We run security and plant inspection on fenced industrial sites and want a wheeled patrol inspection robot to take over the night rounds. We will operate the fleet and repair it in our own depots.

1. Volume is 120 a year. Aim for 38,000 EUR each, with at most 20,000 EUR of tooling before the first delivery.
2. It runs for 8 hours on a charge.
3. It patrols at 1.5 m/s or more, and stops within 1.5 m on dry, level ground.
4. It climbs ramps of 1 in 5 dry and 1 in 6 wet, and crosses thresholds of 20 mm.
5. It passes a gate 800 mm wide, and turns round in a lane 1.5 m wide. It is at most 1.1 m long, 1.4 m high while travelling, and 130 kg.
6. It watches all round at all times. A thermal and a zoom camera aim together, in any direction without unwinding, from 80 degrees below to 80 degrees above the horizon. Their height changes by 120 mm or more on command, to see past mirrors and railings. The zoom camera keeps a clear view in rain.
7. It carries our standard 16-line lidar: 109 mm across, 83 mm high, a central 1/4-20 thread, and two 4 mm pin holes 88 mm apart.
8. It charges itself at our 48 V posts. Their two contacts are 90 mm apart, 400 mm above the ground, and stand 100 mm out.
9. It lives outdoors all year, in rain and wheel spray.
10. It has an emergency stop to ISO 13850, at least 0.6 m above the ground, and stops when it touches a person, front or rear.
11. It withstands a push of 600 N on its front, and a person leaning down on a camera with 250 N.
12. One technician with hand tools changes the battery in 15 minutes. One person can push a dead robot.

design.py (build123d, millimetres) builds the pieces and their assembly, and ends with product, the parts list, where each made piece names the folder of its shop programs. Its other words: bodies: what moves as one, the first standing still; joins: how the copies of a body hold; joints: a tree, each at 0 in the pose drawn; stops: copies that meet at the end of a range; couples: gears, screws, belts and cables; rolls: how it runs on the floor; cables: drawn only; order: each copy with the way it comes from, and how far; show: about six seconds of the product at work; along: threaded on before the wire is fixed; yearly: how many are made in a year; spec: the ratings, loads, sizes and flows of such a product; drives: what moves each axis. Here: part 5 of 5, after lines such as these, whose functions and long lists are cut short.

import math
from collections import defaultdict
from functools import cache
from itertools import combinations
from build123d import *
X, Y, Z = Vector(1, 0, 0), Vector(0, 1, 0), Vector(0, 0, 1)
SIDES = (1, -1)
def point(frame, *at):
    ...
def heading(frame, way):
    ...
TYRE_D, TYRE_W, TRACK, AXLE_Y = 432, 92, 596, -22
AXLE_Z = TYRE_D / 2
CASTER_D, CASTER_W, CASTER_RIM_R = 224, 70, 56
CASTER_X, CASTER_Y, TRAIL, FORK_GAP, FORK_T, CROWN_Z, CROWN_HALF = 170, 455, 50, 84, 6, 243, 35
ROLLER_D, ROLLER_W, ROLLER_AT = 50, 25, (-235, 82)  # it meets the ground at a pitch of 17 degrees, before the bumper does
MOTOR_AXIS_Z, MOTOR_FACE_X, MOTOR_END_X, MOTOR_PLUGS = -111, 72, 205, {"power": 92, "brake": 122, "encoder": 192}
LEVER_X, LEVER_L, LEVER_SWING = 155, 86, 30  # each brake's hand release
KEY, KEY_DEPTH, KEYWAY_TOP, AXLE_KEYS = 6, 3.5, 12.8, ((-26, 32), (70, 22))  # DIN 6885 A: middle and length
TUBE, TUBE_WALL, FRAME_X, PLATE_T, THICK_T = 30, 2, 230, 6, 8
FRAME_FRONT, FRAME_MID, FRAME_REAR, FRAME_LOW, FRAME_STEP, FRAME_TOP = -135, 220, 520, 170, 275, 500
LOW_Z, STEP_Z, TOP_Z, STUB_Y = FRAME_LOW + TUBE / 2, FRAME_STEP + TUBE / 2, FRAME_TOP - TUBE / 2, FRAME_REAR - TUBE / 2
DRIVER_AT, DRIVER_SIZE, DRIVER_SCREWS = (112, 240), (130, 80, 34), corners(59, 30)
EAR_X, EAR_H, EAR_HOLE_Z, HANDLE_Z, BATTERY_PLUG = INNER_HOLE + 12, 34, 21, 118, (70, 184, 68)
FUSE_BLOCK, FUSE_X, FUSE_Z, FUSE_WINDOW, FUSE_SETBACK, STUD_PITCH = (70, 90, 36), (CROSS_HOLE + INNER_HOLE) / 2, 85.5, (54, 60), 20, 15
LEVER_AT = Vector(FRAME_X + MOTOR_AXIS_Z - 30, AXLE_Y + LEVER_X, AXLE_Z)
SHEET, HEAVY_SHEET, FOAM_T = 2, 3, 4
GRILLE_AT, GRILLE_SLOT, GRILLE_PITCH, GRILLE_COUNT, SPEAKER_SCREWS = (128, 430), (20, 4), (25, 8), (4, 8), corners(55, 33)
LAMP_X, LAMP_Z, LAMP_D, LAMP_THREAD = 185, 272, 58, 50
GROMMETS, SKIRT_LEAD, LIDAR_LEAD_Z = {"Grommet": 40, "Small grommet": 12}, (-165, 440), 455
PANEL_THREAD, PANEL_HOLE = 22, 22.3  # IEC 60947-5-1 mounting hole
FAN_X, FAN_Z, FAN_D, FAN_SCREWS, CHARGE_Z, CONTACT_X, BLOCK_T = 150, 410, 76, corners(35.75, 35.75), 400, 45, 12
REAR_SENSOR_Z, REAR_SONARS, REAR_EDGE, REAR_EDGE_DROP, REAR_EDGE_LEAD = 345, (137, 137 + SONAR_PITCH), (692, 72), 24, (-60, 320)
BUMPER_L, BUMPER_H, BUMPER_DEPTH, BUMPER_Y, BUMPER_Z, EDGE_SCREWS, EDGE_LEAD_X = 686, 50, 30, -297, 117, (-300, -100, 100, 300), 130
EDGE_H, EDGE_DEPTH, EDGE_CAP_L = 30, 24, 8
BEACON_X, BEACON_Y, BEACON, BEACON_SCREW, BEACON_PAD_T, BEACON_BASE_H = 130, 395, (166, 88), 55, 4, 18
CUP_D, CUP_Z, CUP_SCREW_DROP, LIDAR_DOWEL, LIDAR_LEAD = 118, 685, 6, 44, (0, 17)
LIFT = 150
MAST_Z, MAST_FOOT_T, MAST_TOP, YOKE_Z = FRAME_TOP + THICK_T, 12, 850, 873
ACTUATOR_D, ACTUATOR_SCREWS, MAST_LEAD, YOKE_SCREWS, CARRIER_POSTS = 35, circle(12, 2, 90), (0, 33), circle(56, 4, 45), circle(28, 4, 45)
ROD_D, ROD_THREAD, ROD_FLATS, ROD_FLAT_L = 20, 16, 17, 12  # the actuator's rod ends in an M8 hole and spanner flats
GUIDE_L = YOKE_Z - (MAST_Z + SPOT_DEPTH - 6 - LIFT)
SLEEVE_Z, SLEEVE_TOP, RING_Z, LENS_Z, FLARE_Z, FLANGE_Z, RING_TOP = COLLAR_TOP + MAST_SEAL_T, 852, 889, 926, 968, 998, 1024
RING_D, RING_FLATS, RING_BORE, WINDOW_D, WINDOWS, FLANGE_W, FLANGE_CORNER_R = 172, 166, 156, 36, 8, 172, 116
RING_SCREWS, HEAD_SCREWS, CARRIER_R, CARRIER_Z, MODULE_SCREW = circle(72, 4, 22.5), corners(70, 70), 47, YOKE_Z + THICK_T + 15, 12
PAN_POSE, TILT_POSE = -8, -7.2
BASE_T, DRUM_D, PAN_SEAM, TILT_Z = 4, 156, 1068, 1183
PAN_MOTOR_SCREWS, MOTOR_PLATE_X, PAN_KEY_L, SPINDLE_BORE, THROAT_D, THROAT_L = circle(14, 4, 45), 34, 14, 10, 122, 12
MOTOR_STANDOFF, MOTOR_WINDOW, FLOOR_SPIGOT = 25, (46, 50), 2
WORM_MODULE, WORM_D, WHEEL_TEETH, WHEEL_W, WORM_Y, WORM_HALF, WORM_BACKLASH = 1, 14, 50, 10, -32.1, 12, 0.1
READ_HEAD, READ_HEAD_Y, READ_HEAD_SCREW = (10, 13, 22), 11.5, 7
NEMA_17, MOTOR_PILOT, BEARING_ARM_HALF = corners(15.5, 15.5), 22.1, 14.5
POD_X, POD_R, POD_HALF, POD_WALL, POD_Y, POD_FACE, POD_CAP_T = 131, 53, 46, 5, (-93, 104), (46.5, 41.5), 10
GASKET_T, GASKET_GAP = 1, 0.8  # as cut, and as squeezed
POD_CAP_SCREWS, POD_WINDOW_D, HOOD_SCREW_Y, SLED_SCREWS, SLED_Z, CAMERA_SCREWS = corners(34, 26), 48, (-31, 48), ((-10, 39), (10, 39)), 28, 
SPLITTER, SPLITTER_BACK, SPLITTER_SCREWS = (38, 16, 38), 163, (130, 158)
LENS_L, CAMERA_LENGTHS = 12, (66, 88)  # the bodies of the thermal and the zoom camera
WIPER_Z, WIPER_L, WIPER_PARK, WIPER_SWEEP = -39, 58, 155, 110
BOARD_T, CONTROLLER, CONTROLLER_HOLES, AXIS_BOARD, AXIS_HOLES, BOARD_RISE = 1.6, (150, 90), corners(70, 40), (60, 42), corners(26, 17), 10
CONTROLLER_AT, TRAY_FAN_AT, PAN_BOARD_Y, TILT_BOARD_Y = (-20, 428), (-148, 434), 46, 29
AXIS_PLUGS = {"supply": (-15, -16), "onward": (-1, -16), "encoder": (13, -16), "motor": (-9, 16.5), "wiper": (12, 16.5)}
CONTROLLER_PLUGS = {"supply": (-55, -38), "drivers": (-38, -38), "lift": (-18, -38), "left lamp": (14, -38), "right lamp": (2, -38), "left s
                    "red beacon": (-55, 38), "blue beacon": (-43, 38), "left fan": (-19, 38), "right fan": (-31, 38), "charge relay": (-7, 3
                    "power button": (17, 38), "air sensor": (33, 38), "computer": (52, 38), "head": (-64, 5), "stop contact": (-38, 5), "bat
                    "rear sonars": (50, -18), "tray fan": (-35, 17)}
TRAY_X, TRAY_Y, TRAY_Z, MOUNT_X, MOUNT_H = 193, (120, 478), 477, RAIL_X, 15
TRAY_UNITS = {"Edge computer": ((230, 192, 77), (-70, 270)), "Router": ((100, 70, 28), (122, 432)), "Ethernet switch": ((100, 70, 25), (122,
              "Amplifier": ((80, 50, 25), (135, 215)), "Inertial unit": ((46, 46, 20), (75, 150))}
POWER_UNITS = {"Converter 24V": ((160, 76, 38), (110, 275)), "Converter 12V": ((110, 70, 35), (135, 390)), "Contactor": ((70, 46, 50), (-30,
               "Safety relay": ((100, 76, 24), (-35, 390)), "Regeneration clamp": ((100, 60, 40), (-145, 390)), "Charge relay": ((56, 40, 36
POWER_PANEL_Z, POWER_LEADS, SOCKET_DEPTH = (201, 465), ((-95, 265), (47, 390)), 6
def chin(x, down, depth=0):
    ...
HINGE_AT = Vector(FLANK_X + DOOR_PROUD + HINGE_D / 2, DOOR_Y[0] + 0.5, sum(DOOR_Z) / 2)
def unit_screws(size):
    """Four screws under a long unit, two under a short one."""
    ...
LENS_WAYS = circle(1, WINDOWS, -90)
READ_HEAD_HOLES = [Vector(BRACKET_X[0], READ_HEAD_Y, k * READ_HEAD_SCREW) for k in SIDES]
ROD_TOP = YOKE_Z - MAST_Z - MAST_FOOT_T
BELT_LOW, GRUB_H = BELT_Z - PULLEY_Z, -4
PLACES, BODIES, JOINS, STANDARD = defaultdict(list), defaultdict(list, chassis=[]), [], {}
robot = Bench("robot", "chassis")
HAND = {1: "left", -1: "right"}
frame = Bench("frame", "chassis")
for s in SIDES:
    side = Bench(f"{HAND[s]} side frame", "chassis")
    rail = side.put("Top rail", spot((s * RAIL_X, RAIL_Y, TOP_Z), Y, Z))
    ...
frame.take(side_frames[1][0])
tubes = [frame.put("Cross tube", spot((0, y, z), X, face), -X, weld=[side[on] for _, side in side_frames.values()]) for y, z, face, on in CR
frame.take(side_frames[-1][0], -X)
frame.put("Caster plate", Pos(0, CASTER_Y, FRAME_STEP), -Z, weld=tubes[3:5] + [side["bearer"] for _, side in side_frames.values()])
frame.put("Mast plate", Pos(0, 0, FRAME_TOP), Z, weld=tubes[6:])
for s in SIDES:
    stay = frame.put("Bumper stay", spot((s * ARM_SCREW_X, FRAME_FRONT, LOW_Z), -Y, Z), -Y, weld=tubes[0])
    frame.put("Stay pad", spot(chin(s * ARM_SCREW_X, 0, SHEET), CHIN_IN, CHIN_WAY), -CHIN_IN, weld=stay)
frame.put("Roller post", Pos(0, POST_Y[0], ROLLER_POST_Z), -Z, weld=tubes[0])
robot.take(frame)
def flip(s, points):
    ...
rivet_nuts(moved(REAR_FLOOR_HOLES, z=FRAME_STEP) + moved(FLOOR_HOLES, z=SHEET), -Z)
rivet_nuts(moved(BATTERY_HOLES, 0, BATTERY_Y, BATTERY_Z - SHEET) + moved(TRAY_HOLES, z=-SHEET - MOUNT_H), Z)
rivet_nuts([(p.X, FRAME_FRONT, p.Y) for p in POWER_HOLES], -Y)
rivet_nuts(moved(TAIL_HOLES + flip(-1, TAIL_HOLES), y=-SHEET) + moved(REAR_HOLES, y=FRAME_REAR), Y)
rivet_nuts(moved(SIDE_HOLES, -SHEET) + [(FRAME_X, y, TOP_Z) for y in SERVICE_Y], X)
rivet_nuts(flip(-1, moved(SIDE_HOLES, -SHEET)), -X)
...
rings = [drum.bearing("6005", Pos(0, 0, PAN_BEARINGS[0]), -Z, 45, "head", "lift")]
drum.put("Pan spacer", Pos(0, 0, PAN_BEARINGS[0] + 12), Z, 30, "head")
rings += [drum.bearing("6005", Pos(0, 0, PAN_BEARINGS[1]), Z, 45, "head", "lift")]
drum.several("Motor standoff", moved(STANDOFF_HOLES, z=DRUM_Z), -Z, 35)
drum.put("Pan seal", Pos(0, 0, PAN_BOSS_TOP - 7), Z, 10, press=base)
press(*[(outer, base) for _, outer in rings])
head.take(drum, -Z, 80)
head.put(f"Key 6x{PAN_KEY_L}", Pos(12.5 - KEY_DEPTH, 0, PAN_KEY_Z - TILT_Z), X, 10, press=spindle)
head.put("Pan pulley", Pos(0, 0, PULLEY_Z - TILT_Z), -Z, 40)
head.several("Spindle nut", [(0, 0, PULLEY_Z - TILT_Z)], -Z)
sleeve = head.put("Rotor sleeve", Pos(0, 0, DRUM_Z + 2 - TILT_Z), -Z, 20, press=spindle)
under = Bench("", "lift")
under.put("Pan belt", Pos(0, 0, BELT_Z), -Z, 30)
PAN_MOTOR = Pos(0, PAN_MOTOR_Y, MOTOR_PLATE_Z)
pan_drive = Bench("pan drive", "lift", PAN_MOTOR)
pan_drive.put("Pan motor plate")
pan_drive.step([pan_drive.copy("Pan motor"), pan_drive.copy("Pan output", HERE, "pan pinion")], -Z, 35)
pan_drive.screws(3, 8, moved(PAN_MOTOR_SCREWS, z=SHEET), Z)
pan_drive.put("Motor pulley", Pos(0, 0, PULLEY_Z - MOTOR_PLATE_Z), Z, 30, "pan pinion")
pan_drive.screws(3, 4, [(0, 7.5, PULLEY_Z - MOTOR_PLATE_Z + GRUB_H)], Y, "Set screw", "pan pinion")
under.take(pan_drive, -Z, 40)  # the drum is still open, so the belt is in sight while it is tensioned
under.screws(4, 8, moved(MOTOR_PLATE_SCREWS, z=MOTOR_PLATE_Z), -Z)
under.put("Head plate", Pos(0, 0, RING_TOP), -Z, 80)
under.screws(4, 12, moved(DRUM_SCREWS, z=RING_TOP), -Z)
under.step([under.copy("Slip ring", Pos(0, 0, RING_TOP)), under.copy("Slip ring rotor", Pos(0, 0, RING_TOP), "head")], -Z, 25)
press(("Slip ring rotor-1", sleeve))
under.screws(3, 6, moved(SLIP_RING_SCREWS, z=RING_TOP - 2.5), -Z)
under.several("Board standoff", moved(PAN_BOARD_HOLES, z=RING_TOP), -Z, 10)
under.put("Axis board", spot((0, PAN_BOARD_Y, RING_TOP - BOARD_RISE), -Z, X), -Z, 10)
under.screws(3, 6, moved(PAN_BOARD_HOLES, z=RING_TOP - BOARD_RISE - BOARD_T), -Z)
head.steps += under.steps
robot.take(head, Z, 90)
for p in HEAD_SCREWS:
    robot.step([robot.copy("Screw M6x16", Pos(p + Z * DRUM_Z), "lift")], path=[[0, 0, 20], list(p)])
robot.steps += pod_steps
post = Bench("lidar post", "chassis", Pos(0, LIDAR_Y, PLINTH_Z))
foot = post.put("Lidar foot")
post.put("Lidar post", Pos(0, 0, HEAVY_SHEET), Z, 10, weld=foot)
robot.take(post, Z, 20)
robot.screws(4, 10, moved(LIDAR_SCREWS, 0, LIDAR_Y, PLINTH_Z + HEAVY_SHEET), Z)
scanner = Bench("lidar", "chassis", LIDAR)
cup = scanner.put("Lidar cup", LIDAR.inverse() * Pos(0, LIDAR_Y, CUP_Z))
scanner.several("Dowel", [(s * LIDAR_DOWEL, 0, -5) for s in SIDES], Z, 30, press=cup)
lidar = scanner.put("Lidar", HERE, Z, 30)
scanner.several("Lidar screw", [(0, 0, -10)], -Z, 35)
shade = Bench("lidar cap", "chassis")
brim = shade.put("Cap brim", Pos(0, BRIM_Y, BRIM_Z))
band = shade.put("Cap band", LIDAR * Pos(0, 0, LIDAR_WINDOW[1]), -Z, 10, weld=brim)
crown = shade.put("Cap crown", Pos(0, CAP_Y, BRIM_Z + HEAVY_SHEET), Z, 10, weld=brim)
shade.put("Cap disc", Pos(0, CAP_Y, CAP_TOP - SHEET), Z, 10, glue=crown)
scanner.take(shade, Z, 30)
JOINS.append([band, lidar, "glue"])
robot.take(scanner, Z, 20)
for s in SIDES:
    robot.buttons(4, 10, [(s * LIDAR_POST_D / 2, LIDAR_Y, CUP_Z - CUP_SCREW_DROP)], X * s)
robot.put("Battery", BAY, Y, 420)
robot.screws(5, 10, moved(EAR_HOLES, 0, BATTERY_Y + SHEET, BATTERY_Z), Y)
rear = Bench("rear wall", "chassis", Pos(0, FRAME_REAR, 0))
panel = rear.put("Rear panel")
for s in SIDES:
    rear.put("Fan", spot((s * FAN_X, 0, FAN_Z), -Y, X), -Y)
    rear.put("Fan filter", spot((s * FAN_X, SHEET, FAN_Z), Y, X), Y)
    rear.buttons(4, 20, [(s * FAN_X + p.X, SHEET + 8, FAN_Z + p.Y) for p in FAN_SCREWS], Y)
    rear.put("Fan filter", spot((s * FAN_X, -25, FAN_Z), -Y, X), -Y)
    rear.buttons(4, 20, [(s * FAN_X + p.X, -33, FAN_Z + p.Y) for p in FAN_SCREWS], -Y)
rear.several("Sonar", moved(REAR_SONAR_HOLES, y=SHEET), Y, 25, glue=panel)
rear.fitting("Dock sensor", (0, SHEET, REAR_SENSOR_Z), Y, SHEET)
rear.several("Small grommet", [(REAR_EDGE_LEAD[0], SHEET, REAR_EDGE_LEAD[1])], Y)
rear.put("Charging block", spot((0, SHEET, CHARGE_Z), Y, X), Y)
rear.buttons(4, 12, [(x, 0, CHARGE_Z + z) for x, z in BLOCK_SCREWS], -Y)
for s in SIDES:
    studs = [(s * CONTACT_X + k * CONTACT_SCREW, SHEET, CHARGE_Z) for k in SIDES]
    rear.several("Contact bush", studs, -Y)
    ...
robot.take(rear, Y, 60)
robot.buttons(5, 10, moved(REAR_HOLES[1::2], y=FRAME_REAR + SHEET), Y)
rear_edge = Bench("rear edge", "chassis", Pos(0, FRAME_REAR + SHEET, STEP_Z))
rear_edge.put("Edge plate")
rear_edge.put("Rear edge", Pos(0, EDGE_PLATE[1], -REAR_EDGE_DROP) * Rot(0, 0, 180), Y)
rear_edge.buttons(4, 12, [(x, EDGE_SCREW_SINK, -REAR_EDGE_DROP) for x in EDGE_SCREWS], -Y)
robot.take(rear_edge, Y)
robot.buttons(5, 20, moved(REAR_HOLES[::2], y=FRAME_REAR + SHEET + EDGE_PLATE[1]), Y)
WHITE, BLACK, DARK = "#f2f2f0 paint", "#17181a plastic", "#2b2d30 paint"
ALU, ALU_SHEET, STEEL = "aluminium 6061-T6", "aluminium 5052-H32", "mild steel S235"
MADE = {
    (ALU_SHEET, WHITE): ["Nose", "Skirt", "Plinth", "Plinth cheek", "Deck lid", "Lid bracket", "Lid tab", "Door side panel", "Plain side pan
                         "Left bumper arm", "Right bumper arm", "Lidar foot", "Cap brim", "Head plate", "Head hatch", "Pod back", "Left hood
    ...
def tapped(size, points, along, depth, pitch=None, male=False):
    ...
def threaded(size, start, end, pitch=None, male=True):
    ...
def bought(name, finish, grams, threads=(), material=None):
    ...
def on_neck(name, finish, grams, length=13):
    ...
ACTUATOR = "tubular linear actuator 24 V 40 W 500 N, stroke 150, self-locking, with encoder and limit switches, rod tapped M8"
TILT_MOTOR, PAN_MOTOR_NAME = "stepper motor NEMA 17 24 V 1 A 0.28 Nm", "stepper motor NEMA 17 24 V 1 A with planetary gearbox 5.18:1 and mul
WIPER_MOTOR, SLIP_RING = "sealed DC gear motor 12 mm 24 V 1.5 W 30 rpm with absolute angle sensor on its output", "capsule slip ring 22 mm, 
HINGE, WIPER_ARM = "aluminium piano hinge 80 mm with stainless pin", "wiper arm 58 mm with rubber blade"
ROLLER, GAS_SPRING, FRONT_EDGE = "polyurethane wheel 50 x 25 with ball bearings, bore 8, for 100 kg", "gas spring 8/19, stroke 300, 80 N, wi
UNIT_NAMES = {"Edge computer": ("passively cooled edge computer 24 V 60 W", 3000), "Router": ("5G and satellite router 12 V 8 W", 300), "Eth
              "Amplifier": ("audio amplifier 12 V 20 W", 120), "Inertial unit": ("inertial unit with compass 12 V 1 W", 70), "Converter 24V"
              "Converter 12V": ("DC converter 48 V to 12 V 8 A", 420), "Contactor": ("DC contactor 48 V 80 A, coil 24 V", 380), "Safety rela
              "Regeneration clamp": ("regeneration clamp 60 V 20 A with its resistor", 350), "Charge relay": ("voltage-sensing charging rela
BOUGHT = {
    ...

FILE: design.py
    "Contact screw": {"bought": "ISO10642 M4x25"}, "Contact nut": {"bought": "ISO10511 M4"}, "Dowel": {"bought": "ISO2338 4x10"},
    "Spindle nut": bought("self-locking bearing nut GUK M20x1", "zinc steel", 28, threaded(20, 0, 7, 1, False)),
    "Gas spring": bought(GAS_SPRING, "#1c1c1e paint", 190, threaded(8, ROD_TOP, ROD_TOP + 19)), "Gas spring rod": bought(GAS_SPRING, "chrome", 130, threaded(8, 0, -10)),
    "Tolerance ring": bought("stainless tolerance ring 38 x 12 that slips at 8 Nm", "stainless steel", 4),
    "Scale ring": bought("magnetic scale ring 44 x 36", "steel", 22), "Read head": bought("absolute magnetic read head 3.3 V with I2C", BLACK, 6, tapped(3, READ_HEAD_HOLES, -X, 8)),
    "Strap foam": bought("self-adhesive foam tape 20 x 2", "black rubber", 2, material="foam"), "Rotor sleeve": bought("silicone sleeve 8 long", "black rubber", 1, material="silicone"),
    "Clinch nut M4": {"bought": "CLINCH M4"}, "Clinch nut M5": {"bought": "CLINCH M5"}, "Tray standoff": {"bought": "STANDOFF M3x12"},
    **{f"Key 6x{length}": bought(f"parallel key DIN 6885 A 6x6x{length}", "steel", round(length * 0.27), material="steel C45") for length in (PAN_KEY_L, *dict(AXLE_KEYS).values())},
    **{f"{name} seal": bought(f"radial shaft seal {size}", "black rubber", 10, material="rubber NBR") for name, size in (("Axle", "25x40x7"), ("Pan", "32x47x7"), ("Tilt", "30x37x4"))},
    "Rivet nut": bought("flush rivet nut M5", "zinc steel", 1.6, threaded(5, 0, -12, male=False)),
    **{piece: bought(f"rubber grommet for a hole of {hole}", "black rubber", hole / 14, material="rubber EPDM") for piece, hole in GROMMETS.items()},
    **{piece: bought(f"nylon snap bush 20 for a plate of {plate}", BLACK, 1, material="PA6") for piece, plate in (("Mast bush", THICK_T), ("Foot bush", MAST_FOOT_T))},
    "Bumper bush": bought("rubber cable sleeve 8 x 30", "black rubber", 2, material="rubber EPDM"),
    "Stop washer": bought("washer ISO 7093 M8", "zinc steel", 6), "Lidar screw": bought("socket screw 1/4-20 x 5/8", "stainless steel", 6, threaded(6.35, 0, -16, 1.27)),
    "Panel nut": bought("panel nut M22x1.5", "nickel", 8, threaded(PANEL_THREAD, 0, 5, 1.5, False)), "Lamp nut": bought("brass gland nut M50x1.5", "nickel", 70, threaded(LAMP_THREAD, 0, 8, 1.5, False), "brass C360"),
    "Board standoff": bought("hex standoff M3x10", "brass", 2, threaded(3, 0, -4) + threaded(3, BOARD_RISE, BOARD_RISE - 7, male=False)),
    "Carrier standoff": bought("hex standoff M4x15", "brass", 5, threaded(4, 0, -5) + threaded(4, 15, 8, male=False)),
    "Motor standoff": bought("hex standoff M4x25", "steel", 8, threaded(4, 0, -5) + threaded(4, MOTOR_STANDOFF, MOTOR_STANDOFF - 7, male=False)),
    "Rubber mount": bought("rubber buffer 20x15 M5", "black rubber", 14, threaded(5, 0, -12) + threaded(5, MOUNT_H, MOUNT_H - 8, male=False)),
    "Battery": bought("LiFePO4 battery 48 V 40 Ah with protection board, 80 A fuse, thermistor and two handles", "#1f3f78 paint", 16500),
    **{piece: bought(name, DARK, 220, tapped(4, unit_screws(FUSE_BLOCK), Z, 9))
       for piece, name in (("Fuse block", "fuse block 80 V with rear studs, negative bar and fuses 50 A, 30 A, 30 A, 10 A and 5 A"),
                           ("Branch fuse block", "two-circuit fuse block 32 V with rear terminals, negative bars and fuses 7.5 A, 4 A, 3 A and six of 2 A"))},
    **{piece: bought(name, DARK, grams, tapped(4, unit_screws((TRAY_UNITS | POWER_UNITS)[piece][0]), Z, 9)) for piece, (name, grams) in UNIT_NAMES.items()},
    "Air sensor": on_neck("air temperature and humidity sensor 24 V", "white plastic", 40), "Air sensor cap": bought("air temperature and humidity sensor 24 V", "#c3c93a plastic", 8),
    "Microphone": on_neck("outdoor microphone", "white plastic", 25), "Power button": on_neck("push button switch 22 mm 24 V 2 A", "stainless steel", 35),
    "Dock sensor": on_neck("infrared docking sensor 24 V 0.3 W with RS-485", BLACK, 20),
    "Satellite antenna": on_neck("satellite antenna", BLACK, 70), "Antenna": on_neck("whip antenna", BLACK, 60),
    "Stop button": on_neck("emergency stop button 22 mm, two break contacts, 24 V 3 A", "#c0281e plastic", 70),
    "Isolator": on_neck("battery isolator switch 48 V 100 A", "#c0281e plastic", 130), "Charge socket": on_neck("finger-safe charging socket 48 V 20 A", "nickel", 40),
    "Lock body": on_neck("cam lock 22 mm", "chrome", 25), "Lock barrel": bought("cam lock 22 mm", "chrome", 18, threaded(4, -16.8, -8, male=False)), "Lock tongue": bought("cranked lock tongue 38 mm", "zinc steel", 12),
    "Hinge pin": bought(HINGE, "aluminium", 11, material=ALU), "Hinge barrel": bought(HINGE, "aluminium", 5, material=ALU),
    "Sonar": bought("ultrasonic sensor 24 V 0.2 W with RS-485", "white plastic", 15), "Lamp": bought("LED lamp 24 V 5 W", "chrome", 90, threaded(LAMP_THREAD, 0, -27, 1.5)),
    **{f"{colour} beacon base": bought(f"{colour.lower()} LED warning light 24 V 4 W", "chrome", 140, tapped(4, [(k * BEACON_SCREW, 0, 0) for k in SIDES], Z, 9)) for colour in ("Red", "Blue")},
    "Red beacon lens": bought("red LED warning light 24 V 4 W", "#c81e24 plastic", 40), "Blue beacon lens": bought("blue LED warning light 24 V 4 W", "#1e3cc0 plastic", 40),
    "Speaker": bought("weatherproof speaker 8 ohm 10 W", BLACK, 280, tapped(4, SPEAKER_SCREWS, Z, 9)),
    "Fan": bought("fan 80 mm 24 V 2 W with M4 inserts", BLACK, 85, tapped(4, FAN_SCREWS, Z, 25)), "Fan filter": bought("fan guard 80 mm with washable filter", BLACK, 25),
    "Edge cap": bought(FRONT_EDGE, "white plastic", 4), "Rear edge": bought("safety edge switch 692 mm, 72 deep, on its rail", "black rubber", 950, tapped(4, [(x, 0, 0) for x in EDGE_SCREWS], -Y, 8)),
    "Safety edge": bought(FRONT_EDGE, "black rubber", 450, tapped(4, [(x, 0, 0) for x in EDGE_SCREWS], -Y, 8)), "Bumper plug": bought("ribbed tube plug 50x30", "white plastic", 10),
    "Lidar": bought("16-line lidar 12 V 12 W", "#0b0d14 plastic", 870, threaded(6.35, 0, 8, 1.27, False)),
    "Linear bushing": bought("flanged linear ball bushing LMK16UU", "steel", 110),
    "Guide shaft": bought(f"hardened linear shaft 16 h6 x {GUIDE_L}, tapped M8 at both ends", "chrome", 810, threaded(8, 0, 16, male=False) + threaded(8, GUIDE_L, GUIDE_L - 16, male=False)),
    "Lift actuator": bought(ACTUATOR, "aluminium", 850, tapped(5, ACTUATOR_SCREWS, Z, 11)), "Lift rod": bought(ACTUATOR, "stainless steel", 220, threaded(8, ROD_TOP, ROD_TOP - ROD_THREAD, male=False)),
    "Ring camera": bought("HD network board camera 12 V 2 W with wide lens, loop-through port and lamp output", BLACK, 22), "Infrared lamp": bought("infrared lamp board 12 V 1 W", BLACK, 12),
    "Ring window": bought("tinted glass window 36 x 2", "#0d0d10 plastic", 5, material="glass"), "Camera window": bought("tinted glass window 48 x 2", "#0d0d10 plastic", 9, material="glass"),
    "Thermal window": bought("germanium window 48 x 2", "#8f8e86 plastic", 19, material="glass"),
    **{piece: bought(name, BLACK, grams, tapped(3, [(0, SLED_Z, -back) for back in CAMERA_SCREWS], -Y, 6))
       for piece, name, grams in (("Zoom camera", "HD network zoom camera module 12 V 5 W", 290), ("Thermal camera", "thermal network camera module 12 V 2 W", 190))},
    "PoE splitter": bought("PoE splitter board with DC converter 48 V to 12 V 1 A", BLACK, 22, tapped(3, [(0, SLED_Z, -back) for back in SPLITTER_SCREWS], -Y, 6)),
    "Wiper motor": bought(WIPER_MOTOR, "steel", 14, threaded(8, 0, 7)), "Wiper shaft": bought(WIPER_MOTOR, "steel", 1),
    "Wiper arm": bought(WIPER_ARM, "stainless steel", 5), "Wiper blade": bought(WIPER_ARM, "black rubber", 1, material="rubber"),
    "Tilt motor": bought(TILT_MOTOR, BLACK, 245, tapped(3, NEMA_17, -Z, 5)), "Tilt rotor": bought(TILT_MOTOR, "steel", 7),
    "Pan motor": bought(PAN_MOTOR_NAME, BLACK, 440, tapped(3, PAN_MOTOR_SCREWS, -Z, 7)), "Pan output": bought(PAN_MOTOR_NAME, "steel", 18),
    "Pan pulley": bought("timing pulley HTD 3M, 64 teeth, one flange, bored 25 and keyed 6 to order", "aluminium", 85),
    "Motor pulley": bought("timing pulley HTD 3M, 20 teeth, one flange, bore 8", "aluminium", 12, tapped(3, [(0, 4, GRUB_H)], Y, 4)),
    "Pan belt": bought("timing belt HTD 3M-228-9", "black rubber", 5, material="rubber"), "Slip ring": bought(SLIP_RING, BLACK, 30), "Slip ring rotor": bought(SLIP_RING, BLACK, 6),
}


def hinge(name, on, moves, frame, axis=Z, **more):
    return {"name": name, "type": "hinge", "on": on, "moves": moves, "at": list(frame.position), "axis": list(heading(frame, axis)), **more}


# ---- Cables
#
# Rails
#   48 V  battery, 40 Ah, with its own 80 A fuse -> isolator -> fuse block: 50 A to the contactor, 10 A and 5 A to the converters; 10 mm2, and 6 mm2 to the drivers
#   48 V  charging, 20 A, a 30 A fuse each: rear contacts through the charge relay, which closes when the controller has seen the dock's voltage; socket direct, for a flat battery
#   48 V  contactor -> both servo drivers, 15 A rated and 35 A peak each; a motor takes 10 A, and 24 A at 80 Nm. Behind the contactor a clamp burns what the motors send back above 60 V
#   24 V  converter, 10 A -> branch fuse block: 7.5 A controller board, 4 A edge computer, 3 A safety relay with both brakes
#         fuses on the controller board: 2 A head lead and slip ring; 2 A lamps, beacons, fans and relay coil; 0.5 A sonars and small sensors
#   12 V  converter, 8 A -> branch fuse block, 2 A each: Ethernet switch, router, amplifier, inertial unit, lidar, camera ring
#   48 V  PoE from the switch, on the data pairs of each pod's link -> splitter in the pod -> 12 V and Ethernet to its camera
# Drives
#   wheel motors  each servo driver: one lead for the phases, one for the encoder; CAN from the controller board. The spring brake has its own lead, from the safety relay
#   lift          bridge on the controller board, 2.4 A limit; the lift lead also carries its encoder. The mast comes down only while lidar and sonars see nobody
#                 within 1.5 m, and goes up again as soon as the encoder shows it slowed by 100 N
#   pan           axis board under the head plate, 1 A a coil: motor lead and encoder lead; fed by the head lead up the mast
#   tilt, wiper   axis board in the neck, through the slip ring: motor lead; read head on the pods' side of the clutch; wiper lead, with its angle sensor, through the tilt shaft
# Stop
#   The stop button and both safety edges go to the safety relay. Tripped, it breaks both brake coils and both drivers' STO inputs, so that the brakes close at any speed,
#   drops the contactor, and cuts the 24 V of lift, pan, tilt and wiper. A signal contact tells the controller, which drives again only once the deck button is pressed.
#   After a bump, the relay closes again at standstill, and the edge that is still pressed holds the drivers' limit input for its direction: the robot can only creep away.
#   The edges are the last resort. Lidar and sonars slow the robot to 0.2 m/s within 1.5 m of a person or obstacle, and the inertial unit to 0.5 m/s on slopes.
# The rest
#   controller board: lamps, beacons, three fans, charge relay coil, power button; sonars, dock sensor and air sensor on RS-485; battery and computer on CAN
#   Ethernet switch: computer, router (four antennas), lidar, the ring cameras in a chain, and the pod cameras: two 100 Mbit links in one lead, on eight ways of the slip ring
#   computer: microphone, inertial unit, amplifier (two speakers)
# In the body the leads are tied to frame and tray every 150, and those to lid and rear panel have slack and plugs; ties and plugs aren't drawn

CABLES = []
RED, NEGATIVE, GREY, ORANGE, BLUE = "#c0281e plastic", "black rubber", "#77797c plastic", "#e0731c plastic", "#2a55a8 plastic"


def cable(diameter, colour, *way, body="chassis"):
    """From terminal to terminal by way of corners, which are rounded to three diameters or more. At a body's name it hangs free, and goes on with that body."""
    points, bodies = [], []
    for item in way:
        if isinstance(item, str):
            body = item
        else:
            points.append(Vector(item))
            bodies.append(body)
    legs = [b - a for a, b in zip(points, points[1:])]
    through = [(bodies[0], points[0], legs[0])]
    for k, (before, after) in enumerate(zip(legs, legs[1:]), 1):
        if bodies[k - 1] != bodies[k + 1]:
            through.append((bodies[k], points[k], before if bodies[k] == bodies[k - 1] else after))
            continue
        setback = max(5 * math.ceil(0.6 * diameter) * math.tan(math.radians(before.get_angle(after) / 2)), 2)
        setback = min(setback, before.length / (2 if k > 1 else 1), after.length / (2 if k < len(legs) - 1 else 1))
        through += [(bodies[k], points[k] + leg.normalized() * (s * setback), leg) for s, leg in ((-1, before), (1, after))]
    through.append((bodies[-1], points[-1], legs[-1]))
    through = [b for a, b in zip([None, *through], through) if not a or (b[1] - a[1]).length > 0.2]
    CABLES.append({"d": diameter, "finish": colour, "through": [[on, [round(v, 2) for v in at], [round(v, 3) for v in leg.normalized()]] for on, at, leg in through]})


def socket(unit, side, along):
    """side: -1 for the row that faces forward on the tray, or down on the power panel."""
    (_, width, height), (x, y) = (TRAY_UNITS | POWER_UNITS)[unit]
    at = Vector(x + along, y + side * (width / 2 + SOCKET_DEPTH), height / 2)
    return at + Z * TRAY_Z if unit in TRAY_UNITS else point(POWER, at + Z * SHEET)


def header(name):
    return Vector(*CONTROLLER_AT, TRAY_Z + BOARD_RISE + BOARD_T) + Vector(CONTROLLER_PLUGS[name])


def on(copy, *at):
    """A point of a copy, in its piece's coordinates."""
    piece, number = copy.rsplit("-", 1)
    return point(PLACES[piece][int(number) - 1], *at)

def battery_pole(k):
    return on("Battery-1", *BATTERY_PLUG) + Z * (10 * k)


def stud(block, column, row):
    """A terminal on the back of a fuse block: three columns from -1, four rows from 0 at the bottom."""
    return on(f"{block}-1", column * STUD_PITCH, (row - 1.5) * STUD_PITCH, -10)


def driver_plug(number, along):
    return on(f"Servo driver-{number}", along, 0, DRIVER_SIZE[2] + 8)


def motor_plug(number, name):
    return on(f"Drive motor-{number}", MOTOR_PLUGS[name], 0, MOTOR_AXIS_Z - 42)


def sonar(number, shift, back=0):
    return on(f"Sonar-{number}", 0, 0, -18 - back) + shift


def pan_header(name, rise=0):
    return on("Axis board-2", *AXIS_PLUGS[name], BOARD_T + rise)


def tilt_header(name, rise=0):
    return on("Axis board-1", *AXIS_PLUGS[name], BOARD_T + rise)


def within(frame, *points):
    return [point(frame, *p) for p in points]


def up_the_mast(tie, x, y):
    """A hanging loop takes up the lift's stroke; from there the lead rides with the lift. tie: where along x it leaves the tray."""
    return [(tie, 115, 450), "lift", (x, y, 310), (x, y, YOKE_Z + THICK_T + 4)]


def into_ring(x):
    return [(x, 32, LENS_Z - 1.8), (x, CARRIER_R, LENS_Z - 1.8)]


def ring_link(start, end, radius, beside, rise):
    """From the back of one module, in to radius, and out to the back of another."""
    out, back = LENS_WAYS[start % WINDOWS], LENS_WAYS[end % WINDOWS]
    return [out * r + Z.cross(out) * beside + Z * (LENS_Z + 2.2) for r in (CARRIER_R, radius)] + [back * r + Z * (LENS_Z + rise) for r in (radius, CARRIER_R)]


def down_the_post(x):
    """From the lidar, through the bonnet's grommet."""
    return [on("Lidar-1", x / 2, LIDAR_LEAD[1], 0), on("Lidar-1", x / 2, LIDAR_LEAD[1], -45), (x, -205, 600), (x, -212, 474), (x, -175, 435)]


def through_slip_ring(x, y, top=-42):
    return within(HEAD, (x, y, RING_TOP + 15 - TILT_Z), (x, y, top))


def into_tilt_shaft(along, across):
    """A free loop lets the pods swing; the lead then enters the shaft's slot."""
    return ["pods", *within(HEAD * SHAFT, (30, across, along), (0, across, along))]


SPLITTER_Y, SPLITTER_REAR = SLED_Z - SPLITTER[1] / 2, GASKET_GAP - POD_Y[0] - SPLITTER_BACK


def to_splitter(s, across):
    """Out of the shaft's end, and along the pod's inner wall to the back of its splitter."""
    return within(PODS[s], (-30 * s, across, 0), (-30 * s, across, -88), (0, SPLITTER_Y, -88), (0, SPLITTER_Y, SPLITTER_REAR))


# Battery, isolator, fuses and contactor
cable(7, RED, battery_pole(1), (105, 500, 385), (105, 360, 385), (155, 360, 385), (155, 360, 440), (155, 310, 440), on("Isolator-1", 0, 0, -40))
cable(7, RED, on("Isolator-1", 0, 0, -34) - Z * PANEL_THREAD / 2, (200, 310, 400), (115, 310, 400), (115, 390, 400), (165, 390, 400), stud("Fuse block", -1, 2))
cable(7, NEGATIVE, battery_pole(-1), (195, 500, 365), (195, 500, 315), (195, 385, 315), (135, 385, 315), (135, 385, 370), stud("Fuse block", 1, 0))
cable(7, RED, stud("Fuse block", 0, 0), (150, -20, 370), (150, -20, 420), (50, -20, 420), (50, -20, 335), (50, -110, 335), socket("Contactor", 1, -20))

# Wheel drives
cable(5, RED, socket("Contactor", -1, -10), (40, -110, 220), (40, 80, 220), (40, 80, 270), (145, 80, 270), (145, 80, 240), driver_plug(1, -32))
cable(5, NEGATIVE, stud("Fuse block", 1, 1), (135, 375, 385), (135, 375, 310), (135, 90, 310), (165, 90, 310), (165, 90, 240), driver_plug(1, -22))
cable(6, ORANGE, driver_plug(1, -7), (155, 105, 240), (155, 105, 175), (55, 105, 175), (55, 30, 175), (55, 30, 215), (55, 70, 215), motor_plug(1, "power"))
cable(5, GREY, driver_plug(1, 8), (155, 120, 240), (155, 170, 240), (155, 170, 270), (60, 170, 270), (60, 170, 215), motor_plug(1, "encoder"))
cable(5, RED, socket("Contactor", -1, 10), (20, -110, 215), (20, -80, 215), (20, -80, 175), (20, 80, 175), (-155, 80, 175), (-155, 80, 240), driver_plug(2, -32))
cable(5, NEGATIVE, stud("Fuse block", 1, 2), (135, 395, 400), (105, 395, 400), (105, 395, 435), (105, 140, 435), (-160, 140, 435), (-160, 90, 435), (-160, 90, 240),
      driver_plug(2, -22))
cable(6, ORANGE, driver_plug(2, -7), (-155, 105, 240), (-155, 30, 240), (-155, 30, 175), (-55, 30, 175), (-55, 30, 215), (-55, 70, 215), motor_plug(2, "power"))
cable(5, GREY, driver_plug(2, 8), (-155, 120, 240), (-155, 170, 240), (-155, 170, 270), (-60, 170, 270), (-60, 170, 215), motor_plug(2, "encoder"))
cable(5, RED, socket("Contactor", -1, -25), (55, -110, 220), (55, -80, 220), (55, -80, 315), (55, -115, 315), (130, -115, 315), socket("Regeneration clamp", -1, 15))
cable(5, NEGATIVE, stud("Fuse block", 1, 3), (135, 350, 415), (135, 350, 320), (135, -115, 320), (170, -115, 320), socket("Regeneration clamp", -1, -25))
cable(4, GREY, header("drivers"), (-60, 390, 525), (-60, 430, 525), (160, 430, 525), (160, 485, 525), (160, 485, 460), (160, 135, 460), (160, 135, 240), driver_plug(1, 23))
cable(4, GREY, driver_plug(1, 33), (155, 145, 240), (155, 145, 300), (-155, 145, 300), (-155, 145, 240), driver_plug(2, 33))

# Charging
cable(5, RED, stud("Fuse block", -1, 0), (165, 390, 370), (195, 390, 370), (195, 390, 310), (195, -115, 310), (155, -115, 310), socket("Charge relay", 1, 0))
cable(5, RED, on("Contact screw-1", 0, 0, -25), (65, 490, 400), (105, 490, 400), (105, -65, 400), (105, -65, 220), (170, -65, 220), (170, -115, 220),
      socket("Charge relay", -1, -15))
cable(5, NEGATIVE, on("Contact screw-4", 0, 0, -25), (-65, 495, 400), (-65, 495, 335), (190, 495, 335), (190, 400, 335), (190, 400, 415), (150, 400, 415), stud("Fuse block", 0, 3))
cable(5, RED, on("Charge socket-1", 0, 0, -26), (165, 355, 440), (165, 355, 470), (165, 400, 470), (165, 400, 415), stud("Fuse block", -1, 3))
cable(5, NEGATIVE, on("Charge socket-1", 0, 0, -19) - Z * PANEL_THREAD / 2, (215, 355, 385), (165, 355, 385), stud("Fuse block", -1, 1))
cable(3, GREY, header("charge relay"), (-25, 465, 515), (-25, 430, 515), (70, 430, 515), (70, 110, 515), (70, 110, 465), (70, -90, 465), (140, -90, 465), (140, -90, 230),
      (140, -115, 230), socket("Charge relay", -1, 15))
cable(4, GREY, header("battery"), (40, 435, 520), (40, 485, 520), (40, 485, 470), (105, 485, 470), (105, 455, 470), (105, 455, 405), (105, 500, 405), (105, 500, 375),
      battery_pole(0))

# Converters, branch fuses and their loads, each on a two-core lead
cable(6, ORANGE, stud("Fuse block", 0, 1), (150, 140, 385), (-60, 140, 385), (-60, -115, 385), socket("Converter 24V", 1, -50))
cable(5, ORANGE, stud("Fuse block", 0, 2), (150, 400, 400), (150, 400, 435), (115, 400, 435), (115, -115, 435), (-70, -115, 435), (-70, -115, 330), (-100, -115, 330),
      socket("Converter 12V", -1, -35))
cable(6, ORANGE, socket("Converter 24V", 1, 50), (-160, -115, 345), (-105, -115, 345), (-105, 390, 345), (-105, 390, 410), (-165, 390, 410), (-165, 390, 370),
      stud("Branch fuse block", 1, 0))
cable(5, ORANGE, socket("Converter 12V", 1, 35), (-170, -115, 465), (-170, 215, 465), (-200, 215, 465), (-200, 400, 465), (-200, 400, 385), (-165, 400, 385),
      stud("Branch fuse block", 1, 1))
cable(6, ORANGE, stud("Branch fuse block", 1, 3), (-165, 390, 415), (-235, 390, 415), (-235, 390, 525), (-75, 390, 525), header("supply"))
cable(5, ORANGE, stud("Branch fuse block", 0, 3), (-150, 395, 415), (-105, 395, 415), (-105, 115, 415), (-105, 115, 515), (-155, 115, 515), socket("Edge computer", -1, -85))
cable(4, ORANGE, stud("Branch fuse block", 0, 0), (-150, 400, 370), (-105, 400, 370), (-105, 400, 335), (-105, -125, 335), (-75, -125, 335), (-75, -125, 450), (0, -125, 450),
      socket("Safety relay", 1, 35))
cable(4, ORANGE, stud("Branch fuse block", -1, 3), (-135, 400, 415), (-135, 400, 445), (-135, 370, 445), (-235, 370, 445), (-235, 370, 525), (85, 370, 525), (85, 265, 525),
      (85, 265, 490), socket("Ethernet switch", -1, -37))
cable(4, ORANGE, stud("Branch fuse block", 1, 2), (-165, 395, 400), (-105, 395, 400), (-105, 485, 400), (-105, 485, 490), (-105, 375, 490), (85, 375, 490),
      socket("Router", -1, -37))
cable(4, ORANGE, stud("Branch fuse block", 0, 2), (-150, 395, 400), (-150, 395, 365), (-150, 140, 365), (110, 140, 365), (110, 110, 365), (110, 110, 490),
      socket("Amplifier", -1, -25))
cable(4, ORANGE, stud("Branch fuse block", -1, 2), (-135, 395, 400), (-135, 395, 370), (-135, 110, 370), (-135, 110, 485), (-135, 165, 485), (50, 165, 485), (50, 195, 485),
      (80, 195, 485), socket("Inertial unit", 1, 5))
cable(3, ORANGE, *down_the_post(5), (5, -155, 435), (5, -155, 395), (-55, -155, 395), (-55, -90, 395), (-110, -90, 395), (-110, -90, 350), (-110, 405, 350), (-110, 405, 370),
      (-135, 405, 370), stud("Branch fuse block", -1, 0))

# Stop circuit
cable(4, GREY, on("Stop button-1", 0, 0, -36), (-140, 150, 505), (-140, -125, 505), (15, -125, 505), socket("Safety relay", 1, 20))
cable(4, GREY, (EDGE_LEAD_X, BUMPER_Y - BUMPER_DEPTH / 2, BUMPER_Z), (EDGE_LEAD_X, -264, BUMPER_Z), chin(125, 48, -32), chin(125, 48, 40), (125, -215, 230), (155, -215, 230),
      (155, -215, 260), (105, -215, 260), (105, -125, 260), (70, -125, 260), socket("Safety relay", -1, -35))
cable(4, GREY, (REAR_EDGE_LEAD[0], 540, STEP_Z - REAR_EDGE_DROP + EDGE_H / 2), (REAR_EDGE_LEAD[0], 540, REAR_EDGE_LEAD[1]), (-60, 500, 320), (105, 500, 320), (105, 500, 360), (105, 110, 360),
      (60, 110, 360), (60, 110, 460), (60, -125, 460), (30, -125, 460), socket("Safety relay", 1, 5))
cable(3, GREY, socket("Safety relay", -1, 5), (30, -125, 325), (0, -125, 325), (0, -90, 325), (20, -90, 325), (20, -110, 325), socket("Contactor", 1, 10))
cable(4, GREY, socket("Safety relay", -1, -25), (60, -125, 330), (60, 70, 330), (155, 70, 330), (155, 70, 240), driver_plug(1, -42))
cable(4, GREY, socket("Safety relay", -1, 35), (0, -125, 325), (-155, -125, 325), (-155, 70, 325), (-155, 70, 240), driver_plug(2, -42))
cable(4, ORANGE, socket("Safety relay", -1, -5), (40, -125, 330), (40, 100, 330), (40, 100, 215), motor_plug(1, "brake"))
cable(4, ORANGE, socket("Safety relay", -1, 20), (15, -125, 330), (15, -80, 330), (15, -80, 215), (15, 100, 215), motor_plug(2, "brake"))
cable(3, GREY, socket("Safety relay", 1, -10), (45, -125, 445), (45, -105, 445), (45, -105, 465), (-15, -105, 465), (-15, 110, 465), (-15, 110, 545), (-15, 465, 545),
      header("safety relay"))
cable(5, ORANGE, socket("Safety relay", 1, -30), (65, -125, 465), (65, 115, 465), (65, 115, 520), (65, 435, 520), (-60, 435, 520), header("stop contact"))

# Up the mast
cable(5, GREY, header("lift"), (-40, 390, 560), (-40, 110, 560), (-75, 110, 560), (-75, 110, 460), (-75, -30, 460), (0, -30, 460), (0, 0, 460), on("Lift actuator-1", 0, 0, 0))
cable(5, ORANGE, header("head"), (-85, 435, 545), (-85, 115, 545), (-15, 115, 545), *up_the_mast(-15, -5, 31), (-6, 12, 925), (-6, 12, 945), pan_header("supply", 45),
      pan_header("supply"))
cable(5, BLUE, socket("Ethernet switch", -1, -22), (100, 260, 490), (100, 260, 520), (100, 115, 520), (15, 115, 520), *up_the_mast(15, 5, 31), (6, 12, 925), (4, 0, 950),
      on("Slip ring-1", 4, 0, -42))
cable(4, BLUE, socket("Ethernet switch", -1, -7), (115, 265, 490), (115, 265, 545), (55, 265, 545), (55, 115, 545), (5, 115, 545), *up_the_mast(5, 2.3, 35.5), *into_ring(2.2))
cable(3, ORANGE, stud("Branch fuse block", -1, 1), (-135, 405, 385), (-115, 405, 385), (-115, 385, 385), (-115, 385, 470), (-115, 135, 470), (-5, 135, 470), (-5, 115, 470),
      *up_the_mast(-5, -2.3, 35.5), *into_ring(-2.2))

# Network, antennas and sound
cable(5, BLUE, *down_the_post(-5), (-5, -145, 435), (110, -145, 435), (110, -145, 505), (110, 260, 505), (110, 260, 535), (155, 260, 535), (155, 260, 490),
      socket("Ethernet switch", -1, 33))
cable(5, BLUE, socket("Ethernet switch", -1, 13), (135, 260, 490), (50, 260, 490), (50, 260, 545), (50, 150, 545), (50, 150, 515), (15, 150, 515), socket("Edge computer", -1, 85))
cable(4, BLUE, socket("Ethernet switch", 1, 28), (150, 380, 490), (150, 380, 520), (150, 410, 520), (95, 410, 520), (95, 375, 520), (95, 375, 490), (125, 375, 490),
      socket("Router", -1, 3))
cable(4, GREY, header("computer"), (30, 465, 545), (60, 465, 545), (60, 385, 545), (60, 385, 515), (10, 385, 515), socket("Edge computer", 1, 80))
cable(3, GREY, socket("Inertial unit", 1, -10), (65, 190, 485), (65, 190, 515), (65, 145, 515), (0, 145, 515), socket("Edge computer", -1, 70))
cable(3, GREY, socket("Amplifier", 1, 20), (155, 255, 490), (50, 255, 490), (50, 155, 490), (-45, 155, 490), (-45, 155, 515), socket("Edge computer", -1, 25))
cable(3, GREY, on("Microphone-1", 0, 0, -14), (60, 175, 560), (-25, 175, 560), (-25, 155, 560), (-25, 155, 515), socket("Edge computer", -1, 45))
cable(3, NEGATIVE, on("Antenna-1", 0, 0, -14), (50, 320, 540), (50, 445, 540), (145, 445, 540), on("Router-1", 23, 15, 28))
cable(3, NEGATIVE, on("Antenna-2", 0, 0, -14), (-60, 495, 535), (120, 495, 535), (120, 445, 535), on("Router-1", -2, 15, 28))
cable(3, NEGATIVE, on("Antenna-3", 0, 0, -14), (-125, 495, 535), (-125, 445, 535), (95, 445, 535), on("Router-1", -27, 15, 28))
cable(3, NEGATIVE, on("Satellite antenna-1", 0, 0, -14), (0, 380, 525), (0, 415, 525), (120, 415, 525), on("Router-1", 0, -15, 28))
cable(4, GREY, socket("Amplifier", -1, 20), (155, 115, 490), (155, 115, 460), (155, 85, 460), (155, 85, 430), (155, 130, 430), on("Speaker-1", 0, 0, 36))
cable(4, GREY, socket("Amplifier", -1, 0), (135, 115, 490), (135, 115, 430), (-80, 115, 430), (-80, 85, 430), (-110, 85, 430), (-110, 130, 430), on("Speaker-2", 0, 0, 36))

# Lights, fans and small sensors
cable(4, GREY, header("left lamp"), (-5, 390, 535), (50, 390, 535), (50, 280, 535), (50, 280, 505), (185, 280, 505), (185, -145, 505), (185, -145, 270), on("Lamp-1", 0, 0, -28))
cable(4, GREY, header("right lamp"), (-20, 390, 560), (-60, 390, 560), (-60, 170, 560), (-185, 170, 560), (-185, 170, 505), (-185, -145, 505), (-185, -145, 270),
      on("Lamp-2", 0, 0, -28))
cable(4, GREY, header("red beacon"), (-75, 465, 530), (-75, 435, 530), (130, 435, 530), (130, 390, 530), on("Red beacon base-1", 0, 0, 0))
cable(4, GREY, header("blue beacon"), (-65, 465, 530), (-130, 465, 530), (-130, 390, 530), on("Blue beacon base-1", 0, 0, 0))
cable(3, GREY, header("tray fan"), (-55, 445, 515), (-55, 485, 515), (-55, 485, 490), (-150, 485, 490), on("Fan-1", 0, 40, 12))
cable(3, GREY, header("left fan"), (-40, 465, 520), (-40, 485, 520), (150, 485, 520), (150, 485, 460), (150, 505, 460), on("Fan-2", 0, 40, 15))
cable(3, GREY, header("right fan"), (-50, 465, 520), (-50, 485, 520), (-150, 485, 520), (-150, 485, 460), (-150, 505, 460), on("Fan-3", 0, 40, 15))
cable(4, GREY, header("left sonars"), (30, 390, 525), (235, 390, 525), (235, 425, 525), (235, 425, 380), (235, 395, 380), sonar(1, Y * -4))
cable(4, GREY, sonar(2, Y * -4), (130, 395, 355), (130, 395, 315), (130, -130, 315), (75, -130, 315), (75, -130, 255), (105, -130, 255), sonar(8, Z * -4, 12), sonar(8, Z * -4))
cable(4, GREY, sonar(7, Z * -4), sonar(7, Z * -4, 12), (130, -205, 255), (190, -205, 255), (190, -165, 255), (190, -165, 440), (220, *SKIRT_LEAD), (255, *SKIRT_LEAD),
      sonar(5, Z * -4, 20), sonar(5, Z * -4))
cable(4, GREY, header("right sonars"), (10, 390, 535), (10, 440, 535), (-235, 440, 535), (-235, 440, 380), (-235, 395, 380), sonar(3, Y * -4))
cable(4, GREY, sonar(4, Y * -4), (-190, 395, 355), (-190, 395, 390), (-190, -95, 390), (-60, -95, 390), (-60, -145, 390), (-60, -145, 255), (-105, -145, 255),
      sonar(11, Z * -4, 12), sonar(11, Z * -4))
cable(4, GREY, sonar(12, Z * -4), sonar(12, Z * -4, 12), (-130, -195, 255), (-130, -195, 440), (-130, -165, 440), (-220, *SKIRT_LEAD), (-255, *SKIRT_LEAD), sonar(9, Z * -4, 20),
      sonar(9, Z * -4))
cable(4, GREY, header("rear sonars"), (30, 410, 525), (195, 410, 525), (195, 480, 525), (240, 480, 525), (240, 480, 340), (165, 480, 340), sonar(14, Z * -4))
cable(4, GREY, sonar(13, Z * -4), (135, 490, 340), (85, 490, 340), (85, 490, 395), (5, 490, 395), (5, 490, 345), on("Dock sensor-1", 0, 0, -14) + X * 5)
cable(4, GREY, on("Dock sensor-1", 0, 0, -14) - X * 5, (-5, 490, 345), (-5, 490, 375), (-100, 490, 375), (-100, 490, 340), (-135, 490, 340), sonar(15, Z * -4))
cable(3, GREY, header("power button"), (-5, 465, 560), (-5, 250, 560), (165, 250, 560), on("Power button-1", 0, 0, -26))
cable(3, GREY, header("air sensor"), (15, 465, 550), (15, 120, 550), (125, 120, 550), (125, -10, 550), on("Air sensor-1", 0, 0, -14))

# Between the sonars of a pair
for first, second, shift in ((1, 2, Y), (3, 4, Y), (5, 6, Z), (9, 10, Z), (8, 7, Z), (11, 12, Z), (13, 14, Z), (15, 16, Z)):
    cable(4, GREY, *[sonar(number, shift * 4, back) for number, back in ((first, 0), (first, 16), (second, 16), (second, 0))])

# In the camera ring: each camera switches the lamp beside it, and loops network and 12 V on to the next camera
for k in range(4, 4 + WINDOWS, 2):
    cable(2.5, ORANGE, *ring_link(k, k + 1, 36, 2, 2.2), body="lift")
for k in range(4, 2 + WINDOWS, 2):
    cable(2.5, BLUE, *ring_link(k, k + 2, 28, -2, -2.2), body="lift")

# Pan
cable(4, ORANGE, pan_header("onward"), pan_header("onward", 48), (-4, 0, 962), on("Slip ring-1", -4, 0, -42), body="lift")
cable(4, ORANGE, pan_header("motor"), pan_header("motor", 30), (-44, 10, 975), *within(PAN_MOTOR, (-44, 0, -52), (-21, 0, -52)), body="lift")
cable(3, GREY, pan_header("encoder"), pan_header("encoder", 35), (42, 20, 965), *within(PAN_MOTOR, (42, 0, -62), (21, 0, -62)), body="lift")

# Tilt, wiper and pods
cable(3, ORANGE, *through_slip_ring(1, 2.7, -34), tilt_header("supply", 30), tilt_header("supply"), body="head")
cable(3, ORANGE, tilt_header("motor"), tilt_header("motor", 16), *within(HEAD, (-40, 30, -50), (-40, WORM_Y, -52), (-21, WORM_Y, -52)), body="head")
cable(2.5, GREY, tilt_header("encoder"), tilt_header("encoder", 22), *within(HEAD, (18, 13, -27)), *within(WORM, (18, READ_HEAD_Y, -24), (18, READ_HEAD_Y, -READ_HEAD[2] / 2)), body="head")
cable(3, BLUE, *through_slip_ring(-1, -2.7), *within(HEAD, (-42, -3, -42), (-42, 22, -42), (-42, 40, -32)), *into_tilt_shaft(-42, 1.6), *to_splitter(-1, 1.6), body="head")
cable(3, BLUE, *through_slip_ring(-2.6, 0.8), *within(HEAD, (-35, 2, -42), (-35, 22, -42), (-35, 40, -32)), *into_tilt_shaft(-35, 0), *to_splitter(1, 0), body="head")
cable(2.5, GREY, tilt_header("wiper"), tilt_header("wiper", 34), *within(HEAD, (-20, 50, -20), (-47, 50, -20), (-47, 48, -6)), *into_tilt_shaft(-47, -1.6),
      *within(PODS[-1], (32, -1.6, 0), (30, -14, -18), (0, WIPER_Z, -18)), on("Wiper motor-1", 0, 0, -30), body="head")
for s, length in zip(SIDES, CAMERA_LENGTHS):
    for x, colour in ((8, BLUE), (-8, ORANGE)):
        cable(3, colour, *within(PODS[s] * POD_NOSE, (x, SPLITTER_Y, SPLITTER[2] - SPLITTER_BACK), (x, SPLITTER_Y, -LENS_L - length)), body="pods")

product = {
    "name": "Wheeled patrol inspection robot",
    "yearly": 120,

    "pieces": {**{piece: {"folder": piece.lower().replace(" ", "_"), "material": material, "finish": finish} for (material, finish), pieces in MADE.items() for piece in pieces}, **BOUGHT, **STANDARD},
    "bodies": dict(BODIES),
    "joins": JOINS,
    "joints": [
        *[hinge(f"{HAND[s]} wheel", "chassis", f"{HAND[s]} wheel", Pos(s * TRACK / 2, AXLE_Y, AXLE_Z), X) for s in SIDES],
        *[hinge(f"{HAND[s]} swivel", "chassis", f"{HAND[s]} fork", Pos(s * CASTER_X, CASTER_Y, FRAME_STEP)) for s in SIDES],
        *[hinge(f"{HAND[s]} caster", f"{HAND[s]} fork", f"{HAND[s]} caster", Pos(s * CASTER_X, CASTER_Y + TRAIL, CASTER_D / 2), X) for s in SIDES],
        hinge("roller", "chassis", "roller", Pos(0, *ROLLER_AT), X),
        *[hinge(f"{HAND[s]} release", "chassis", f"{HAND[s]} lever", Pos(flip(s, [LEVER_AT])[0]), X, range=[0, LEVER_SWING], holds_by=[f"Brake lever-{k}", f"Drive motor-{k}"])
          for k, s in enumerate(SIDES, 1)],
        {"name": "lift", "type": "slide", "on": "chassis", "moves": "lift", "at": [0, 0, MAST_TOP], "axis": [0, 0, 1], "range": [0, LIFT]},
        hinge("pan", "lift", "head", Pos(0, 0, PAN_SEAM)),
        hinge("pan pinion", "lift", "pan pinion", PAN_MOTOR),
        hinge("tilt", "head", "pods", HEAD, X, range=[-90 - TILT_POSE, 90 - TILT_POSE]),
        hinge("worm", "head", "worm", WORM),
        hinge("wiper", "pods", "wiper", WIPER, -Z, range=[0, WIPER_SWEEP]),
        hinge("door", "chassis", "door", Pos(HINGE_AT), -Z, range=[0, 188], after={"lock": 90}, holds_by="hand"),
        hinge("lock", "door", "lock", LOCK, -Z, range=[0, 90], holds_by=["Lock barrel-1", "Lock body-1"]),
    ],
    "stops": [{"joint": "lift", "at": 0, "between": ["Mast sleeve-1", "Mast seal-1"]}, {"joint": "lift", "at": LIFT, "between": ["Stop washer-1", "Linear bushing-3"]},
              {"joint": "door", "at": 0, "between": ["Door-1", "Door seal-1"]}],
    "couples": [{"follows": "worm", "drive": "tilt", "ratio": WHEEL_TEETH, "between": ["Worm-1", "Worm wheel-1"]},
                {"follows": "pan pinion", "drive": "pan", "between": ["Motor pulley-1", "Pan pulley-1"], "belt": "Pan belt-1"}],
    # The wheels' peak only pulls forward, over a step. Braking and reversing are limited to 35 Nm in the drivers, and a spring brake gives 1.1 Nm x 30 / 0.92 = 36 Nm:
    # Wheel: 1.27 Nm x 30 x 0.92. Pan: 0.3 Nm x 5.18 x 0.9 x 3.2. Tilt: 0.2 Nm x 50 x 0.4.
    "drives": [
        *[{"joint": f"{HAND[s]} wheel", "by": [f"Drive motor-{k}", f"Reducer output-{k}"], "rated": 35, "peak": 80, "speed": 530, "brake": True} for k, s in enumerate(SIDES, 1)],
        {"joint": "lift", "by": ["Lift actuator-1", "Lift rod-1"], "rated": 500, "peak": 600, "speed": 15, "brake": True},
        {"joint": "pan", "by": ["Pan motor-1", "Pan output-1"], "rated": 4, "peak": 5.5, "speed": 60},
        {"joint": "tilt", "by": ["Tilt motor-1", "Tilt rotor-1"], "rated": 4, "peak": 5.5, "speed": 40},
        {"joint": "wiper", "by": ["Wiper motor-1", "Wiper shaft-1"], "rated": 0.1, "peak": 0.2, "speed": 180},
    ],
    "rolls": {"along": [0, -1, 0], "wheels": [[f"{HAND[s]} {joint}", f"{piece}-{k}"] for joint, piece in (("wheel", "Tyre"), ("caster", "Caster tyre")) for k, s in enumerate(SIDES, 1)]},
    "cables": CABLES,
    "order": robot.steps,
    "show": [{"move": {"roll": 500}, "seconds": 1.5}, {"move": {"lift": LIFT, "pan": 70, "tilt": 20}, "seconds": 1.5}, {"move": {"pan": -110, "tilt": -70}, "seconds": 1.5},
             {"move": {"pan": 0, "tilt": 0, "wiper": WIPER_SWEEP}, "seconds": 1}, {"move": {"roll": 900, "lift": 0, "wiper": 0}, "seconds": 1.5}],
    "spec": {"grams": 119000, "size": [None, None, 1261], "volts": 48, "watts": 190, "run_hours": 8,
             # The drives pushing the bumper against a wall, and a hand leaning on a pod
             "loads": [{"on": "Bumper bar-1", "newtons": 600, "way": [0, 1, 0]}, {"on": "Pod back-1", "newtons": 250, "way": [0, 0, -1]}]},
}
